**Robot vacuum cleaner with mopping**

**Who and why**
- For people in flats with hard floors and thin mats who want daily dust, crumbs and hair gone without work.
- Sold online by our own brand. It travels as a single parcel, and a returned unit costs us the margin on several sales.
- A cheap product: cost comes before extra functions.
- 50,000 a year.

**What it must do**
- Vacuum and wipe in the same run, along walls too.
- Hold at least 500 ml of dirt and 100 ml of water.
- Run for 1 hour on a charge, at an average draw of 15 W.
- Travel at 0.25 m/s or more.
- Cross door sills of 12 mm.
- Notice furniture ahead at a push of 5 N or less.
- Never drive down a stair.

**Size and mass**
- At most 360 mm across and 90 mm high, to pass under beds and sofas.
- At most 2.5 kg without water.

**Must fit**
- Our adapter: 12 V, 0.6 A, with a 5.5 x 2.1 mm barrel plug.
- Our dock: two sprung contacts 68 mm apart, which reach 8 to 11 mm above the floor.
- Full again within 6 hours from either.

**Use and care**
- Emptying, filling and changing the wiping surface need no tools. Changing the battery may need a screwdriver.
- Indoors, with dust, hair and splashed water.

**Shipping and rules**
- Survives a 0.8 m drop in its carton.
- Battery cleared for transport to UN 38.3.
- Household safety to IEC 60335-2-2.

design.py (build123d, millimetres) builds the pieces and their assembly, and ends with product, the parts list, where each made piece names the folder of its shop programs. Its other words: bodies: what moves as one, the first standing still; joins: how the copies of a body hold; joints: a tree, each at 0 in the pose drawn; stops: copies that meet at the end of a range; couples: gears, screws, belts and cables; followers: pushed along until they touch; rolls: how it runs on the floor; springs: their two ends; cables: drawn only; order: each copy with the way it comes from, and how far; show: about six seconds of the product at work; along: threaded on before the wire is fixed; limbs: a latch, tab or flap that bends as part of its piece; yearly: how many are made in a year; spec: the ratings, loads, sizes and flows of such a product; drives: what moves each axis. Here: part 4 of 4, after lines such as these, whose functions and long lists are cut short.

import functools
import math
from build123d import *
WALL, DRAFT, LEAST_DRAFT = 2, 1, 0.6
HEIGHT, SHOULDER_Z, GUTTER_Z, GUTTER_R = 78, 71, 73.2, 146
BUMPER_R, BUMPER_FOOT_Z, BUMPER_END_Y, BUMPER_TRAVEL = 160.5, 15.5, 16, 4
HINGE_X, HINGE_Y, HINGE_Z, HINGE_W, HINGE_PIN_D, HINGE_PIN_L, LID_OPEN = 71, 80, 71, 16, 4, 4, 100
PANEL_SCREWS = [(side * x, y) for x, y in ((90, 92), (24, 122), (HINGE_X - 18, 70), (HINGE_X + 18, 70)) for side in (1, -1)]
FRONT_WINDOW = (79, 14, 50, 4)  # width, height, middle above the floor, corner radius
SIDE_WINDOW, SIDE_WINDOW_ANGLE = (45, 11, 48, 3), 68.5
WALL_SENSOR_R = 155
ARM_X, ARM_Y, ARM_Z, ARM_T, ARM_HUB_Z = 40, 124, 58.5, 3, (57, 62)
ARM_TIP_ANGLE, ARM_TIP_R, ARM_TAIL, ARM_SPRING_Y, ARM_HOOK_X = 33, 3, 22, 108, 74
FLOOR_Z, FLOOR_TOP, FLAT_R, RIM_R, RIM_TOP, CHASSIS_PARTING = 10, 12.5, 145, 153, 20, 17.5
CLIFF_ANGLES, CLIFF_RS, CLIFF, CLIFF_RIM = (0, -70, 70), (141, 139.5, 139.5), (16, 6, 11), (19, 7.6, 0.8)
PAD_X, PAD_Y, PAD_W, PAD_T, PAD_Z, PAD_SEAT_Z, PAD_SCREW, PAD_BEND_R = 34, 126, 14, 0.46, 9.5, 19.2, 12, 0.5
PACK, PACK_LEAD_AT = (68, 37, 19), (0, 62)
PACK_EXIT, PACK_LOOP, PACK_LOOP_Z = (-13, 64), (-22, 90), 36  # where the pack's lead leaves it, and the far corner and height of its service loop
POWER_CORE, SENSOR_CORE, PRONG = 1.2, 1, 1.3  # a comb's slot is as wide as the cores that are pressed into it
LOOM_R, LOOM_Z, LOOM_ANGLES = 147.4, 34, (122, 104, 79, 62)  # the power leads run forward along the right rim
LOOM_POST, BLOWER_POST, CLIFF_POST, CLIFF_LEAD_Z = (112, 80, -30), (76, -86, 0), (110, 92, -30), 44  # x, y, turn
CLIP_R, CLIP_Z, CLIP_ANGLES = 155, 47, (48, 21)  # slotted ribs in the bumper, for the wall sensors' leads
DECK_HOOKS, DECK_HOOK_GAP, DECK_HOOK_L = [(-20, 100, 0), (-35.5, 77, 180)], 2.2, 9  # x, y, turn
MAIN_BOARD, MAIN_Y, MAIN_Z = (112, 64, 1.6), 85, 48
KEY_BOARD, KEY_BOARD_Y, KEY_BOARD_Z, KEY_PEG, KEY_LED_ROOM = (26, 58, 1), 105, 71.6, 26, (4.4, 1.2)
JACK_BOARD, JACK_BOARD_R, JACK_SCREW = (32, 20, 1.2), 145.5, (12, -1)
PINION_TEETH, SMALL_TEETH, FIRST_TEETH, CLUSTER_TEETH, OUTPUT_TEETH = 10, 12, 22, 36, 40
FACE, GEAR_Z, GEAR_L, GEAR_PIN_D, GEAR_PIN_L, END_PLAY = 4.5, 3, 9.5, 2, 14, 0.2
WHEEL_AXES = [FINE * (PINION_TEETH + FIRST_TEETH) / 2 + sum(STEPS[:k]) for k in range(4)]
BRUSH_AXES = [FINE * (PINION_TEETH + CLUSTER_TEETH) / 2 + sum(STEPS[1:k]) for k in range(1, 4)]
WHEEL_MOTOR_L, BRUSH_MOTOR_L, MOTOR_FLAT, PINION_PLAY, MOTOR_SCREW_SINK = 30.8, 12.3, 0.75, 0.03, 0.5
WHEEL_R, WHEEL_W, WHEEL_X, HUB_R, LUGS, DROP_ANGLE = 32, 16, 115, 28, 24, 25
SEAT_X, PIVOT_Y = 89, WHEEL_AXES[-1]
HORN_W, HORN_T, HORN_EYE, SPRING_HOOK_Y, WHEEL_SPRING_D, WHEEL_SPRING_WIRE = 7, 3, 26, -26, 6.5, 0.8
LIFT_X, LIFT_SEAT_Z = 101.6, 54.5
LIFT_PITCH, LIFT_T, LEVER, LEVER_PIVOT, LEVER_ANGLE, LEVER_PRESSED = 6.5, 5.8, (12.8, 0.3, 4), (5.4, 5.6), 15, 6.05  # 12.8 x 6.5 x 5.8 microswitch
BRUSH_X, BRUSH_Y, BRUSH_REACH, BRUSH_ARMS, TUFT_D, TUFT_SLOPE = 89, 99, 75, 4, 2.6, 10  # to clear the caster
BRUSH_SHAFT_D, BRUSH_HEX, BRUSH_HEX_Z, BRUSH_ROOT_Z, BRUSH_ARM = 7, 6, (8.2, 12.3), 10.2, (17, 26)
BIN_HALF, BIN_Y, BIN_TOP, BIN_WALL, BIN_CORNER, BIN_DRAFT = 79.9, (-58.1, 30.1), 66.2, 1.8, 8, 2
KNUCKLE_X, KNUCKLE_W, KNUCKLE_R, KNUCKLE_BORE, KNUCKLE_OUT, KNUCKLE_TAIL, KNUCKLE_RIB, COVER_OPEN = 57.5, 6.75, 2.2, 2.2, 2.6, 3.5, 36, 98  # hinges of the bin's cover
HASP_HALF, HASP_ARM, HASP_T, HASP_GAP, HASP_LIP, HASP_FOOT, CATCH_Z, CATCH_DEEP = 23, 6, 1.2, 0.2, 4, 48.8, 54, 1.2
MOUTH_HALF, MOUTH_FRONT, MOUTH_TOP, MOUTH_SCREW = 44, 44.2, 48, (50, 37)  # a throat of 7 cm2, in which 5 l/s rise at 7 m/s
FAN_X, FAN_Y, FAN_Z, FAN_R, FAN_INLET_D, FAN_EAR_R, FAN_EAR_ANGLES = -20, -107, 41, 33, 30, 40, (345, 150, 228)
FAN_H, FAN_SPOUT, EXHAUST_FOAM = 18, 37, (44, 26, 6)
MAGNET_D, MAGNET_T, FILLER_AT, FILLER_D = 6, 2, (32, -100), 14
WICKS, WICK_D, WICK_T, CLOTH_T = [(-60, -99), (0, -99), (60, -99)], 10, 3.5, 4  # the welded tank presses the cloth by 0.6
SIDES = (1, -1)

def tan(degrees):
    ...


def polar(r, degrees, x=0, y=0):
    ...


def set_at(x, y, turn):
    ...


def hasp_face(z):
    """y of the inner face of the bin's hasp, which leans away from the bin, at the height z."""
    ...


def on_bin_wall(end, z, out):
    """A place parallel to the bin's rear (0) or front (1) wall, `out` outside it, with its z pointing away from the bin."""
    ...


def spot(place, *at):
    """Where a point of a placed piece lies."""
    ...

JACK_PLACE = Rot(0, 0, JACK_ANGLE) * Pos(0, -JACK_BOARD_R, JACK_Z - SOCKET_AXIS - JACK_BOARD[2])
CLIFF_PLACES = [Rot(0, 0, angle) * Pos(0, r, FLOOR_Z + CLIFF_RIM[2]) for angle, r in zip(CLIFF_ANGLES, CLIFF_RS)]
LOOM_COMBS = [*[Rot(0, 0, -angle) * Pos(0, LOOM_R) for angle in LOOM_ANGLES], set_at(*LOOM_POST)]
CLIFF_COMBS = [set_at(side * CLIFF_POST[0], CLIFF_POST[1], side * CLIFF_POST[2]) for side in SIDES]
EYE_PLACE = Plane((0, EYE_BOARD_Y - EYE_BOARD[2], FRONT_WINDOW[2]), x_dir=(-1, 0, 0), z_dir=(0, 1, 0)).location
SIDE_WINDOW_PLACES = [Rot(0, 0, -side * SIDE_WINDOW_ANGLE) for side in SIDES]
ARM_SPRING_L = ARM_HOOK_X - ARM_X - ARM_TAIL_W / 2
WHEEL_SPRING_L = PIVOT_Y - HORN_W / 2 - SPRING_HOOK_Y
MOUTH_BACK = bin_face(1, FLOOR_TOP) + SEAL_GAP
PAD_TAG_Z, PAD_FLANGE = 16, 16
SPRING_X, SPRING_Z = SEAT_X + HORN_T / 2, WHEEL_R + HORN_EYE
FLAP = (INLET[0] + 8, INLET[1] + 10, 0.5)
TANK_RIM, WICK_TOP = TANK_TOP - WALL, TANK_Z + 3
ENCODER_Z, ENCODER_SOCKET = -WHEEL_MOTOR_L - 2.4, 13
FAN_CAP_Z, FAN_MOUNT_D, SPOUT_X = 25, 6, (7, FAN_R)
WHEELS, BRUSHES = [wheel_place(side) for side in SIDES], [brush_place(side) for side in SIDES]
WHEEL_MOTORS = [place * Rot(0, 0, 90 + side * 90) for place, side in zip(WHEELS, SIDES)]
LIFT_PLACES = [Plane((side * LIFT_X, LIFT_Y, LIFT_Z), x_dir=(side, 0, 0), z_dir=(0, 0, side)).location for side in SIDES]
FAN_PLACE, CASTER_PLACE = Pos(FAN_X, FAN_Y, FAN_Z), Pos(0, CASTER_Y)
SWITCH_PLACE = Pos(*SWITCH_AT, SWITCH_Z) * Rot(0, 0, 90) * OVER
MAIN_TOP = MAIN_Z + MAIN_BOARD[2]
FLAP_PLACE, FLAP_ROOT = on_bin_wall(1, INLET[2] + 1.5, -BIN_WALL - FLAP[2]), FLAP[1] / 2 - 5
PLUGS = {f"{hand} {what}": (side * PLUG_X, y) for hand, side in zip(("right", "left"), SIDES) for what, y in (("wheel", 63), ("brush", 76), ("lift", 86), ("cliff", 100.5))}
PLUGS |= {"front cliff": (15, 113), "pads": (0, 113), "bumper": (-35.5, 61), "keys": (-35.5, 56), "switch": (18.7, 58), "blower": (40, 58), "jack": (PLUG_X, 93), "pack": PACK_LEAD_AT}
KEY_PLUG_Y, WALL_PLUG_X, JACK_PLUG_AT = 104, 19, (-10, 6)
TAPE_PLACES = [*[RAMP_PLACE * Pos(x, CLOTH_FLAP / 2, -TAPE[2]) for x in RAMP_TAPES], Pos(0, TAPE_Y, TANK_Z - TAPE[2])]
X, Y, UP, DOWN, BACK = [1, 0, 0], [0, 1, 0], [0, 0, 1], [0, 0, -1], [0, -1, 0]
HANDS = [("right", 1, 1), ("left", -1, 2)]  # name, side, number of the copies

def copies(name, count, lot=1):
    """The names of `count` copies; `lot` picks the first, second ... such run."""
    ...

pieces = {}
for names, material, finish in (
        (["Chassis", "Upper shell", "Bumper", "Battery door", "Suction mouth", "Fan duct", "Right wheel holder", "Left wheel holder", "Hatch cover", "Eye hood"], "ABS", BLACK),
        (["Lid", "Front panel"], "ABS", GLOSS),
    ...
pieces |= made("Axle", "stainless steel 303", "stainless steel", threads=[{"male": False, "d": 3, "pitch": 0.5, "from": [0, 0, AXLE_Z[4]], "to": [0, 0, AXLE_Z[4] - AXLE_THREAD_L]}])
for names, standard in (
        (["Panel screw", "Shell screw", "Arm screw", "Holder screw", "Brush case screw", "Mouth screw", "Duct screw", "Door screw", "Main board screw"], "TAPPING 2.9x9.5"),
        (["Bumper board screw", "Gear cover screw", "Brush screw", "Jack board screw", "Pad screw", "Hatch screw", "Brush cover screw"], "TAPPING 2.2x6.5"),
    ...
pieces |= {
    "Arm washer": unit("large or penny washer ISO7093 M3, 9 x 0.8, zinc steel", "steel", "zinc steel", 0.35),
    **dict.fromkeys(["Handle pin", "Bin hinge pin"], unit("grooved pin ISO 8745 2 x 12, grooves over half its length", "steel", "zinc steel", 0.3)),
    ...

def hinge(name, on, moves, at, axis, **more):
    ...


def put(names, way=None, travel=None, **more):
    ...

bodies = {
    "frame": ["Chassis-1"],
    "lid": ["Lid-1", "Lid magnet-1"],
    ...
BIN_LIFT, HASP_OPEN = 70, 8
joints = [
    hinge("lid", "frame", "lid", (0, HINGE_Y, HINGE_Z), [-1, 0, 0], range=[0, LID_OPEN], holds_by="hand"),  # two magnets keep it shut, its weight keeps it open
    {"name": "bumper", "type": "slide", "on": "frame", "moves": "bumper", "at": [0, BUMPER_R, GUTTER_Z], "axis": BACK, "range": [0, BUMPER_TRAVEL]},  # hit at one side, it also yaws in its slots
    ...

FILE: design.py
stops = [{"joint": "lid", "at": 0, "between": ["Lid-1", "Upper shell-1"]}, {"joint": "lid", "at": LID_OPEN, "between": ["Lid-1", "Front panel-1"]},
         *[{"joint": "bumper", "at": at, "between": ["Bumper-1", "Front panel-1"]} for at in (0, BUMPER_TRAVEL)],
         *[{"joint": "handle", "at": at, "between": ["Bin handle-1", "Bin cover-1"]} for at in (0, 180)],
         {"joint": "bin cover", "at": COVER_OPEN, "between": ["Bin cover-1", "Bin-1"]}]
joins = [
    ["Control strip-1", "Front panel-1", "glue"], ["Front window-1", "Bumper-1", "glue"], ["Caster stem-1", "Caster fork-1", "press"], ["Roller pin-1", "Caster fork-1", "press"],
    ["Inlet seal-1", "Suction mouth-1", "glue"], ["Outlet seal-1", "Fan duct-1", "glue"], ["Fan seal-1", "Fan duct-1", "glue"], ["Exhaust foam-1", "Blower-1", "glue"],
    ["Duct seal-1", "Chassis-1", "glue"], ["Lid magnet-1", "Lid-1", "glue"], ["Lid magnet-2", "Upper shell-1", "glue"],
    ["Flap-1", "Bin-1", "glue"],  # along its top edge only
    *[[name, "Tank-1", "glue"] for name in copies("Hook tape", len(TAPE_PLACES))],
    *[[name, "Mop cloth-1", "rests"] for name in copies("Hook tape", len(TAPE_PLACES))],  # the hooks catch in the cloth's looped back, and it peels off
    *[[name, "Key board-1", "glue"] for name in copies("Key", 2)],  # by a clear adhesive film
    ["Bin gasket-1", "Bin cover-1", "glue"], ["Battery pad-1", "Battery-1", "glue"], ["Charging socket-1", "Jack board-1", "solder"],
    ["Main switch-1", "Chassis-1", "snap"], ["Tank plug-1", "Tank top-1", "press"], ["Tank top-1", "Tank-1", "weld"],  # by ultrasound
    *[[name, "Chassis-1", "snap"] for name in copies("Cliff sensor", 3)], *[[name, "Tank-1", "press"] for name in copies("Wick", 3)],
    *[[name, "Chassis-1", "glue"] for name in copies("Magnet", 4)], *[[name, "Tank top-1", "glue"] for name in copies("Magnet", 4, 2)],
    *[[a, b, "magnet"] for a, b in zip(copies("Magnet", 4), copies("Magnet", 4, 2))],
]
drives = [{"joint": "blower", "by": ["Blower-1", "Blower impeller-1"], "rated": 0.005, "peak": 0.01, "speed": 90000}]
couples, followers, springs, modules = [], [], [], []
for hand, side, k in HANDS:
    arm, wheel, brush, lever, lift = (f"{hand} {what}" for what in ("suspension", "wheel", "brush", "bumper arm", "lift switch"))
    case, holder, cover, out = f"{hand.title()} gear case-1", f"{hand.title()} wheel holder-1", f"Gear cover-{k}", [side, 0, 0]
    wheel_pins, brush_pins, tufts = copies("Gear pin", 3, k), copies("Gear pin", 2, k + 3), copies("Tuft", BRUSH_ARMS, k)
    bodies |= {
        arm: [case, cover, f"Wheel motor-{k}", f"Inner bush-{k}", f"Outer bush-{k}", *wheel_pins, *copies("Gear cover screw", 3, k), *copies("Wheel motor screw", 2, k)],
        wheel: [f"{name}-{k}" for name in ("Axle", "Axle gear", "Axle clip", "Wheel hub", "Tyre", "Wheel screw")],
        brush: [f"Brush gear-{k}", f"Brush hub-{k}", f"Brush screw-{k}", *tufts],
        lever: [f"{hand.title()} bumper arm-1"],
        lift: [f"Lift switch lever-{k}"],
    }
    joints += [
        hinge(arm, "frame", arm, spot(WHEELS[k - 1], 0, 0, 0), X, range=[0, DROP_ANGLE], holds_by="load", lifted=True),
        hinge(wheel, arm, wheel, (side * WHEEL_X, 0, WHEEL_R), [-1, 0, 0]),
        hinge(brush, "frame", brush, (side * BRUSH_X, BRUSH_Y, BRUSH_ROOT_Z), [0, 0, side]),
        hinge(lever, "frame", lever, (side * ARM_X, ARM_Y, ARM_Z), [0, 0, -side], range=[0, 6]),
        hinge(lift, "frame", lift, spot(LIFT_PLACES[k - 1], *LEVER_PIVOT, 0), [0, 0, side], range=[0, LEVER_ANGLE]),
    ]
    stops += [{"joint": arm, "at": at, "between": [case, holder]} for at in (0, DROP_ANGLE)]
    followers += [{"joint": lever, "between": [bodies[lever][0], "Bumper-1"], "toward": -1}, {"joint": lift, "between": [bodies[lift][0], case], "toward": -1}]
    springs += [
        {"copy": f"Wheel spring-{k}", "from": ["frame", [side * SPRING_X, SPRING_HOOK_Y, SPRING_Z]], "to": [arm, [side * SPRING_X, SPRING_HOOK_Y + WHEEL_SPRING_L, SPRING_Z]]},
        {"copy": f"Bumper spring-{k}", "from": ["frame", [side * ARM_HOOK_X, ARM_SPRING_Y, ARM_Z + ARM_T / 2]], "to": [lever, [side * (ARM_HOOK_X - ARM_SPRING_L), ARM_SPRING_Y, ARM_Z + ARM_T / 2]]},
    ]
    # Gear trains, from the output back to the motor: 66 to 1 at a wheel, 36 to 1 at a brush
    last, middle = OUTPUT_TEETH / SMALL_TEETH, CLUSTER_TEETH / SMALL_TEETH
    for output, on, place, axis, gear, train in (
            (wheel, arm, WHEELS[k - 1], [-1, 0, 0], f"Axle gear-{k}", [
                ("third gear", WHEEL_AXES[2], last, [f"Third gear-{k}"]), ("second gear", WHEEL_AXES[1], middle, [f"Second gear-{k}"]),
                ("first gear", WHEEL_AXES[0], middle, [f"First gear-{k}"]), ("rotor", 0, FIRST_TEETH / PINION_TEETH, [f"Pinion-{k}", f"Wheel motor rotor-{k}"])]),
            (brush, "frame", BRUSHES[k - 1], [0, 0, side], f"Brush gear-{k}", [
                ("third gear", BRUSH_AXES[1], last, [f"Third gear-{k + 2}"]), ("second gear", BRUSH_AXES[0], middle, [f"Second gear-{k + 2}"]),
                ("rotor", 0, CLUSTER_TEETH / PINION_TEETH, [f"Pinion-{k + 2}", f"Brush motor rotor-{k}"])])):
        before = output
        for stage, x, ratio, members in train:
            name = f"{output} {stage}"
            bodies[name] = members
            joints.append(hinge(name, on, name, spot(place, x, 0, GEAR_Z), axis))
            couples.append({"follows": name, "drive": before, "ratio": -ratio, "between": [members[0], gear]})
            before, gear = name, members[0]
    drives += [{"joint": wheel, "by": [f"Wheel motor-{k}", f"Wheel motor rotor-{k}"], "rated": 0.1, "peak": 0.35, "speed": 540},
               {"joint": brush, "by": [f"Brush motor-{k}", f"Brush motor rotor-{k}"], "rated": 0.017, "peak": 0.06, "speed": 800}]
    joins += [
        *[[pin, case, "press"] for pin in wheel_pins], *[[pin, f"Brush case-{k}", "press"] for pin in brush_pins],
        [f"Inner bush-{k}", case, "press"], [f"Outer bush-{k}", cover, "press"], [f"Axle gear-{k}", f"Axle-{k}", "press"], [f"Tyre-{k}", f"Wheel hub-{k}", "overmould"],
        [f"Pinion-{k}", f"Wheel motor rotor-{k}", "glue"], [f"Pinion-{k + 2}", f"Brush motor rotor-{k}", "glue"], *[[f"Brush hub-{k}", name, "overmould"] for name in tufts],
        [f"Side window-{k}", "Bumper-1", "glue"], [f"Wall sensor-{k}", f"Side window-{k}", "glue"],
        [f"Light barrier-{k}", "Main board-1", "solder"], [f"Handle pin-{k}", "Bin cover-1", "press"], [f"Bin hinge pin-{k}", "Bin-1", "press"],
    ]
    modules += [
        {"group": f"{wheel} unit", "steps": [
            put(case), put(f"Inner bush-{k}", out, 20), put([f"Wheel motor-{k}", f"Wheel motor rotor-{k}"], [-side, 0, 0], 30), put(copies("Wheel motor screw", 2, k), out, 20),
            put(f"Pinion-{k}", out, 20), put(wheel_pins, out, 20), put(f"First gear-{k}", out, 20), put(f"Third gear-{k}", out, 20), put(f"Second gear-{k}", out, 20),
            {"group": f"{hand} axle", "steps": [put(f"Axle-{k}"), put(f"Axle gear-{k}", [-side, 0, 0], 20), put(f"Axle clip-{k}", Y, 10)]}, put(f"@{hand} axle", out, 20),
            {"group": f"{hand} cover", "steps": [put(cover), put(f"Outer bush-{k}", [-side, 0, 0], 12)]}, put(f"@{hand} cover", out, 25), put(copies("Gear cover screw", 3, k), out, 15),
            {"group": wheel, "steps": [put(f"Wheel hub-{k}"), put(f"Tyre-{k}", in_place="poured")]}, put(f"@{wheel}", out, 20), put(f"Wheel screw-{k}", out, 15)]},  # the tyre is injected over the hub
        put(f"@{wheel} unit", UP, 80), put(holder, UP, 50), put(copies("Holder screw", 3, k), UP, 50),
        put([f"Lift switch-{k}", f"Lift switch lever-{k}"], UP, 20), put(copies("Lift switch screw", 2, k), UP, 20), put(f"Wheel spring-{k}", UP, 20),
        {"group": f"{brush} drive", "steps": [
            put(f"Brush case-{k}"), put([f"Brush motor-{k}", f"Brush motor rotor-{k}"], UP, 20), put(copies("Brush motor screw", 2, k), DOWN, 20), put(f"Pinion-{k + 2}", DOWN, 20),
            put(brush_pins, DOWN, 20), put(f"Second gear-{k + 2}", DOWN, 20), put(f"Brush gear-{k}", DOWN, 20), put(f"Third gear-{k + 2}", DOWN, 30), put(f"Brush cover-{k}", DOWN, 20),
            put(copies("Brush cover screw", 2, k), DOWN, 20)]},
        put(f"@{brush} drive", UP, 70), put(copies("Brush case screw", 3, k), UP, 50),
        {"group": brush, "steps": [put(f"Brush hub-{k}"), put(tufts, in_place="poured")]}, put(f"@{brush}", DOWN, 20), put(f"Brush screw-{k}", DOWN, 20),  # the hub is injected round the tufts
    ]

OFF_WALL = list(on_bin_wall(0, 0, 0).z_axis.direction)
order = [
    put("Chassis-1"), put(copies("Magnet", 4), DOWN, 20), put(copies("Cliff sensor", 3), DOWN, 20), put(["Main switch-1", "Main switch rocker-1"], DOWN, 25),
    put(copies("Charging pad", 2), UP, 60), put(copies("Pad screw", 2), UP, 60),
    {"group": "caster", "steps": [put("Caster fork-1"), put("Caster stem-1", DOWN, 35), put("Caster roller-1", DOWN, 25), put("Roller pin-1", X, 30)]},
    put("@caster", DOWN, 40), put("Caster clip-1", path=[[-8, 0, 0], [0, 0, 40]]), put("Nose weight-1", UP, 40), put(copies("Weight screw", 2), UP, 40),
    {"group": "jack", "steps": [put("Jack board-1"), put("Charging socket-1", UP, 10)]}, put("@jack", UP, 50), put(copies("Jack board screw", 2), UP, 50),
    put("Scraper-1", path=[[0, 0, 1], [0, 5.9, 12], [0, 0, 50]]),
    {"group": "mouth", "steps": [put("Suction mouth-1"), put("Inlet seal-1", BACK, 10)]}, put("@mouth", UP, 60), put(copies("Mouth screw", 2), DOWN, 20),
    put("Duct seal-1", UP, 50), {"group": "duct", "steps": [put("Fan duct-1"), put("Outlet seal-1", Y, 10), put("Fan seal-1", UP, 30)]}, put("@duct", UP, 50), put(copies("Duct screw", 2), UP, 40),
    {"group": "blower", "steps": [put(["Blower-1", "Blower impeller-1"]), put(copies("Fan mount", 3), UP, 30), put(copies("Fan sleeve", 3), UP, 30), put("Exhaust foam-1", BACK, 10)]},
    put("@blower", UP, 40), put(copies("Fan screw", 3), UP, 40),
    *modules,
    {"group": "main board", "steps": [put("Main board-1"), put(copies("Light barrier", 2), UP, 10)]}, put("@main board", UP, 30), put(copies("Main board screw", 4), UP, 30),
    {"group": "top", "steps": [
        put("Upper shell-1"), put("Hatch cover-1", UP, 10), put(copies("Hatch screw", 2), UP, 15),
        put("Lid magnet-2", UP, 10), {"group": "lid", "steps": [put("Lid-1"), put("Lid magnet-1", DOWN, 10)]},
        {"group": "bumper", "steps": [
            put("Bumper-1"), put("Front window-1", BACK, 30), put("Eye hood-1", BACK, 20), put("Bumper board-1", BACK, 20), put(copies("Bumper board screw", 2), BACK, 20),
            *[put(f"{name}-{k}", [*polar(-1, 90 - side * SIDE_WINDOW_ANGLE), 0], 25) for _, side, k in HANDS for name in ("Side window", "Wall sensor")]]},
        put("@bumper", Y, 150), put("@lid", UP, 40), put("Key board-1", UP, 20), put(copies("Key", 2), UP, 20), put("Front panel-1", UP, 20),
        put(copies("Panel screw", len(PANEL_SCREWS)), DOWN, 60), put("Control strip-1", UP, 10), put(["Right bumper arm-1", "Left bumper arm-1"], DOWN, 60),
        put(copies("Arm washer", 2), DOWN, 50), put(copies("Arm screw", 2), DOWN, 60), put(copies("Bumper spring", 2), DOWN, 50)]},
    {"group": "bin", "steps": [
        put("Bin-1"), put("Flap-1", path=[[0, -10, 0], [0, 0, 50]]),
        {"group": "filter", "steps": [put("Filter frame-1"), *[put(name, OFF_WALL, 20) for name in ("Filter mesh-1", "Filter foam-1", "Pleated filter-1")]]},
        put("@filter", [0, -tan(BIN_DRAFT), 1], 60),
        {"group": "bin cover", "steps": [
            put("Bin cover-1"), put("Bin gasket-1", DOWN, 25), put("Bin handle-1", UP, 10), *[put(f"Handle pin-{k}", [side, 0, 0], 40) for _, side, k in HANDS]]},
        put("@bin cover", UP, 25), *[put(f"Bin hinge pin-{k}", [side, 0, 0], 25) for _, side, k in HANDS]]},
    put("@bin", UP, 70), put("@top", UP, 80), put(copies("Shell screw", 6), DOWN, 60),
    {"group": "pack", "steps": [put("Battery-1"), put("Battery pad-1", UP, 10)]}, put("@pack", DOWN, 40), put("Battery door-1", DOWN, 20), put(copies("Door screw", 2), DOWN, 20),
    {"group": "tank", "steps": [
        put("Tank-1"), put("Tank top-1", UP, 10), put(copies("Magnet", 4, 2), UP, 10), put("Tank plug-1", UP, 10), put(copies("Wick", 3), DOWN, 10),
        put(copies("Hook tape", len(TAPE_PLACES)), DOWN, 10), put("Mop cloth-1", DOWN, 10)]},
    put("@tank", DOWN, 30),
]


def wire(d, colour, corners, starts_on, runs_on):
    """A wire along a line of corners, each rounded to three diameters and more."""
    ways = [(b - a).normalized() for a, b in zip(corners, corners[1:])]
    through = [[starts_on, corners[0], ways[0]]]
    for corner, before, after in zip(corners[1:], ways, ways[1:]):
        back = 3.5 * d * tan(before.get_angle(after) / 2)
        through += [[runs_on, corner - before * back, before], [runs_on, corner + after * back, after]] if back > 0.05 else [[runs_on, corner, after]]
    through.append([runs_on, corners[-1], ways[-1]])
    return {"d": d, "finish": f"{colour} plastic", "through": [[body, list(at), list(way)] for body, at, way in through]}


def twisted(d, colours, stretches, starts_on="frame", runs_on="frame"):
    """One core for each colour, side by side about a line; each stretch gives its corners, and how the cores lie apart there."""
    colours = colours.split()
    return [wire(d, colour, [Vector(corner) + Vector(across) * (k - (len(colours) - 1) / 2) for corners, across in stretches for corner in corners], starts_on, runs_on)
            for k, colour in enumerate(colours)]


def lead(d, colours, corners, across=(0, 0, 0), starts_on="frame"):
    return twisted(d, colours, [(corners, across)], starts_on)


def into(plug, z=61, dx=0, dy=0):
    """The last two corners of a lead: over its plug on the main board, and down into it."""
    x, y = PLUGS[plug]
    return [(x + dx, y + dy, z), (x + dx, y + dy, MAIN_TOP)]


def over(point, z):
    """A point, and the corner straight over or under it."""
    x, y, _ = point
    return [tuple(point), (x, y, z)]


# Supply rails
#   pack 7.4 V, 3.4 A at most, two pins and cores a pole: battery -> "pack" plug -> 4 A fuse -> main switch -> blower's switch, bridges, brush transistors and 3.3 V converter
#   dock 12 V, 0.6 A: jack board or charging pads -> 1 A fuse -> charger chip (8.4 V within 1 %, 0.67 A, thermistor) -> the pack's side of the main switch;
#     it runs from the dock alone, without the controller, and wakes a pack that has cut off
#   3.3 V, 0.4 A: converter on the main board -> controller, gyroscope, Wi-Fi, key board and the infrared receivers
#   switched 3.3 V, 0.1 A: encoders, light barriers, wall and cliff sensors; in standby it is off, as are Wi-Fi and blower, and the pack gives about 1 mA
# Drivers: TB6612 double bridge (1.2 A a wheel, 3.2 at peak) by the "wheel" leads; an AO3400 for each brush by the "brush" leads; the blower's own driver by the "blower" lead, with PWM and speed signal
# Inputs: encoders by the "wheel" leads; lift switches, cliff sensors and keys by the leads of their names; infrared receivers and wall sensors by the "bumper" lead; the light barriers sit on the main board
# Stop: the main switch cuts all drives, on the dock too. The controller stops them when a lift switch has been closed for 1 s; on a sill the drive jacks the arm down to it for 0.2 s only.
SENSOR, FIVE_WAY, EIGHT_WAY = "red yellow black", "red yellow green blue black", "red yellow green blue black orange white grey"
LOOM_Y, LOOM_RISE_X = PLUGS["jack"][1], (68, 58)  # the power leads stay low until they have passed the lid's hinge


def stacked(places, core, cores, z, column=0, way=-1):
    """The stretch of a lead through one slot of each of these combs."""
    return [spot(place, way * end * 3, column * (core + PRONG), z + (cores - 1) * core / 2) for place in places for end in (-1, 1)], (0, 0, core)


def loom(column, cores, first=0):
    """Through the combs along the right rim, round the shell's tower, and on over the brush drive."""
    y, z = LOOM_Y + column * (POWER_CORE + PRONG), LOOM_Z + (cores - 1) * POWER_CORE / 2
    rear, front = (stacked(combs, POWER_CORE, cores, LOOM_Z, column) for combs in (LOOM_COMBS[first:2], LOOM_COMBS[2:]))
    passing = [(*polar(LOOM_R + column * (POWER_CORE + PRONG), 90 - angle), z) for angle in (95, 87)]
    return [rear, (passing, rear[1]), front, ([(BRUSH_X, y, z), (LOOM_RISE_X[0], y, z)], rear[1])]


def over_board(column, plug, pitch, z):
    """Up from the loom, flat across the main board, and down into a plug at its rear edge."""
    y, x = LOOM_Y + column * 5.2, PLUGS[plug][0]
    return [([(LOOM_RISE_X[1], y, z)], (0, -POWER_CORE, 0)), ([(x, y, z)], (pitch, -POWER_CORE, 0)), (into(plug, z), (pitch, 0, 0))]


def under_deck(plug, z, loop_y):
    """Through the deck's hooks, in a service loop under the hatch, and into its plug."""
    hooks = [(x, y + end * 4, z) for x, y, _ in DECK_HOOKS for end in SIDES]
    x, low = PLUGS[plug][0], z - 9.5
    return [([*hooks, (x, loop_y, z), (x, loop_y, low)], (0.85, 0, 0)), (into(plug, low), (1.25, 0, 0))]


def switch_core(k):
    """From one of the main switch's tags, which take two cores each."""
    tag = spot(SWITCH_PLACE, 5 * (k // 2), 0, -16.5) + Vector(1.3 * (k % 2 - 0.5), 0, 0)
    path = [Vector(corner) + Vector(across) * (k - 1.5) for corners, across in [*loom(-1, 4, 1), *over_board(-1, "switch", -2.5, 58.5)] for corner in corners]
    return lead(POWER_CORE, "red", [*over(tag, 36 + k * POWER_CORE), *path])[0]


fan_socket, jack_socket = spot(FAN_PLACE, 0, 21, FAN_H + 2.5), spot(JACK_PLACE, *JACK_PLUG_AT, JACK_BOARD[2])

cables = [
    # The pack is plugged in while it lies outside its bay; the slack is then pushed through the hatch, onto the bay's roof
    *twisted(1.3, "black black white red red", [
        (over((*PACK_EXIT, FLOOR_Z + WALL + PACK[2]), PACK_LOOP_Z), (-1.7, 0, 0)), ([(*PACK_LOOP, PACK_LOOP_Z)], (-2, 1.5, 0)),
        ([(PACK_LEAD_AT[0], PACK_LOOP[1], PACK_LOOP_Z)], (2.5, 1.5, 0)), (over((*PACK_LEAD_AT, PACK_LOOP_Z), MAIN_Z), (2.5, 0, 0))]),
    *twisted(POWER_CORE, "red black blue yellow", [
        ([fan_socket], (-1.3, 0, 0)), ([(FAN_X, -78, fan_socket.Z)], (-1.3, 1.3, 0)), ([(30, -78, fan_socket.Z)], (0, 1.3, 0)),
        stacked([set_at(*BLOWER_POST)], POWER_CORE, 4, LOOM_Z, way=1), ([(118, BLOWER_POST[1], LOOM_Z + 1.5 * POWER_CORE)], (0, 0, POWER_CORE)),
        *loom(0, 4), *over_board(0, "blower", 2, 63)]),
    *twisted(POWER_CORE, "red black", [([jack_socket], (-1.4, -1.4, 0)), (over(jack_socket, LOOM_Z + 1)[1:], (-1.4, -1.4, POWER_CORE)), *loom(1, 2),
                                       ([(LOOM_RISE_X[1] + 1, LOOM_Y + 4, 60.5), *into("jack", 60.5)], (0, 2, 0))]),
    *[switch_core(k) for k in range(4)],
    *lead(0.9, SENSOR, [*over(spot(CLIFF_PLACES[0], 0, 0, CLIFF[2]), 40), (15, 122, 40), (15, 122, 61), *into("front cliff")], (1.25, 0, 0)),
    *twisted(0.8, FIVE_WAY, [(over((0, KEY_PLUG_Y, KEY_BOARD_Z), 63), (1.25, 0, 0)), ([(-4, 112, 63), (DECK_HOOKS[0][0], 112, 66.3)], (0.6, -0.6, 0)), *under_deck("keys", 66.3, 47)]),
    # The bumper board faces backward, so its lead takes a half twist to run from pin 1 to pin 1
    *twisted(0.8, EIGHT_WAY, [([spot(EYE_PLACE, 0, 0, 0), (0, 130, FRONT_WINDOW[2])], (-1.25, 0, 0)), ([(-12, 126, 58)], (0, 1.25, 0)), ([(-14, 114, 67.3)], (0.85, 0, 0)),
                              *under_deck("bumper", 67.3, 44)], "bumper"),
]
for hand, side, k in HANDS:
    near, far = sorted((spot(BRUSHES[k - 1], x, 0, -BRUSH_MOTOR_L - 1.8) for x in (-8, 8)), key=lambda at: abs(at.X))
    socket, eye, cliff = spot(WHEEL_MOTORS[k - 1], 0, ENCODER_SOCKET, ENCODER_Z - 1.5), SIDE_WINDOW_PLACES[k - 1], spot(CLIFF_PLACES[k], 0, 0, CLIFF[2])
    clips, z = [Rot(0, 0, -side * angle) * Pos(0, CLIP_R) for angle in CLIP_ANGLES], CLIP_Z + SENSOR_CORE
    near_core, far_core, far_z = ("black", "red", 61) if side > 0 else ("red", "black", 63)  # the left brush motor's leads are crossed, so that both brushes sweep inward
    cables += [
        *twisted(0.9, "red white black blue yellow green", [([socket, (socket.X, PIVOT_Y - 1.5, 61)], (side * 0.45, 1.2, 0)), (into(f"{hand} wheel", 61), (0, 2, 0))], f"{hand} suspension"),
        *lead(1, near_core, [near, (side * 60, near.Y, near.Z), (side * 60, near.Y, 61), *into(f"{hand} brush", dy=-side * 0.75)]),
        *lead(1, far_core, [*over(far, far_z), *into(f"{hand} brush", far_z, dy=side * 0.75)]),
        *[core for tag, dy in ((0, -0.6), (5.08, 0.6)) for core in lead(0.9, "white", [
            *over(spot(LIFT_PLACES[k - 1], tag, -4.5, side * 0.6), 64.5), (side * (LIFT_X + tag), 60, 64.5), (side * (LIFT_X + tag), 87 + dy, 60), *into(f"{hand} lift", dy=dy)])],
        *twisted(SENSOR_CORE, SENSOR, [
            ([spot(eye, 0, WALL_SENSOR_R - 5, z), spot(eye, 0, WALL_SENSOR_R - 12, z)], (0, 0, SENSOR_CORE)), stacked(clips, SENSOR_CORE, 3, CLIP_Z, way=-side),
            ([(side * 40, 133, z)], (0, 0, SENSOR_CORE)), ([(side * WALL_PLUG_X, 133, FRONT_WINDOW[2])], (-1.25, 0, 0.5)), ([spot(EYE_PLACE, -side * WALL_PLUG_X, 0, 0)], (-1.25, 0, 0))], "bumper", "bumper"),
        *twisted(SENSOR_CORE, SENSOR, [
            ([cliff], (0, -1.25, 0)), (over(cliff, CLIFF_LEAD_Z + 1)[1:], (0, -1.25, SENSOR_CORE)), stacked([CLIFF_COMBS[k - 1]], SENSOR_CORE, 3, CLIFF_LEAD_Z, way=-side),
            ([(side * 90, 101, 50), (side * 62, 101, 61), *into(f"{hand} cliff")], (0, 1.25, 0))]),
        *lead(1.3, ("red", "black")[k - 1], [*over((side * PAD_X, PAD_Y + PAD_W / 2 - PAD_T / 2, PAD_TAG_Z), 24), (side * PAD_X, 119.5, 24), (side * PAD_X, 119.5, 43),
                                             (side, 122.5, 43), (side, 122.5, 61), *into("pads", dx=side)]),
    ]

product = {
    "name": "Robot vacuum cleaner with mop",
    "yearly": 50000,
    "pieces": pieces,
    "bodies": bodies,
    "joins": joins,
    "joints": joints,
    "stops": stops,
    "couples": couples,
    "followers": followers,
    "springs": springs,
    "drives": drives,
    "limbs": [{"name": "flap", "of": "Flap-1", "box": [[-FLAP[0], -FLAP[1], -1], [FLAP[0], FLAP_ROOT, 1]], "at": list(spot(FLAP_PLACE, 0, FLAP_ROOT, 0)), "axis": [-1, 0, 0], "range": [0, 60]},
              {"name": "hasp", "of": "Bin cover-1", "box": [[-HASP_HALF - 1, BIN_Y[1], HASP_FOOT - 1], [HASP_HALF + 1, BIN_Y[1] + 10, BIN_TOP - 1]],
               "at": [0, hasp_face(BIN_TOP - 1) + HASP_T / 2, BIN_TOP - 1], "axis": X, "range": [0, HASP_OPEN]}],
    "rolls": {"along": Y, "wheels": [["right wheel", "Tyre-1"], ["left wheel", "Tyre-2"], ["caster roller", "Caster roller-1"]]},
    "cables": cables,
    "order": order,
    "show": [
        {"move": {"roll": 400, "right brush": 1440, "left brush": 1440, "blower": 7200, "flap": 60}, "seconds": 2, "steady": True},
        {"move": {"bumper": BUMPER_TRAVEL}, "seconds": 0.3},
        {"move": {"bumper": 0, "roll": 250, "caster swivel": 180, "right brush": 2160, "left brush": 2160, "blower": 10800}, "seconds": 1},
        {"move": {"right suspension": DROP_ANGLE, "left suspension": DROP_ANGLE, "flap": 0}, "seconds": 0.6},
        {"move": {"right suspension": 0, "left suspension": 0}, "seconds": 0.5},
        {"move": {"lid": LID_OPEN}, "seconds": 0.9},
        {"move": {"handle": 90}, "seconds": 0.4},
        {"move": {"bin": BIN_LIFT}, "seconds": 0.8},
        {"move": {"hasp": HASP_OPEN, "handle": 0}, "seconds": 0.3},
        {"move": {"bin cover": COVER_OPEN}, "seconds": 0.6},
    ],
    "spec": {"size": [320, 320, HEIGHT], "grams": 2000, "volts": 7.4, "watts": 15, "run_hours": 1, "flows": [
        {"of": "air", "in": [0, (MOUTH_BACK + MOUTH_FRONT) / 2, FLOOR_TOP + 3], "out": [FAN_X + sum(SPOUT_X) / 2, FAN_Y - FAN_SPOUT + 3, FAN_Z + FAN_H / 2], "open": {"flap": 60}},
        {"of": "water", "bar": 0, "in": [*FILLER_AT, TANK_RIM - 6], "out": [*WICKS[1], WICK_TOP + 0.3], "bore": 1}]},
}
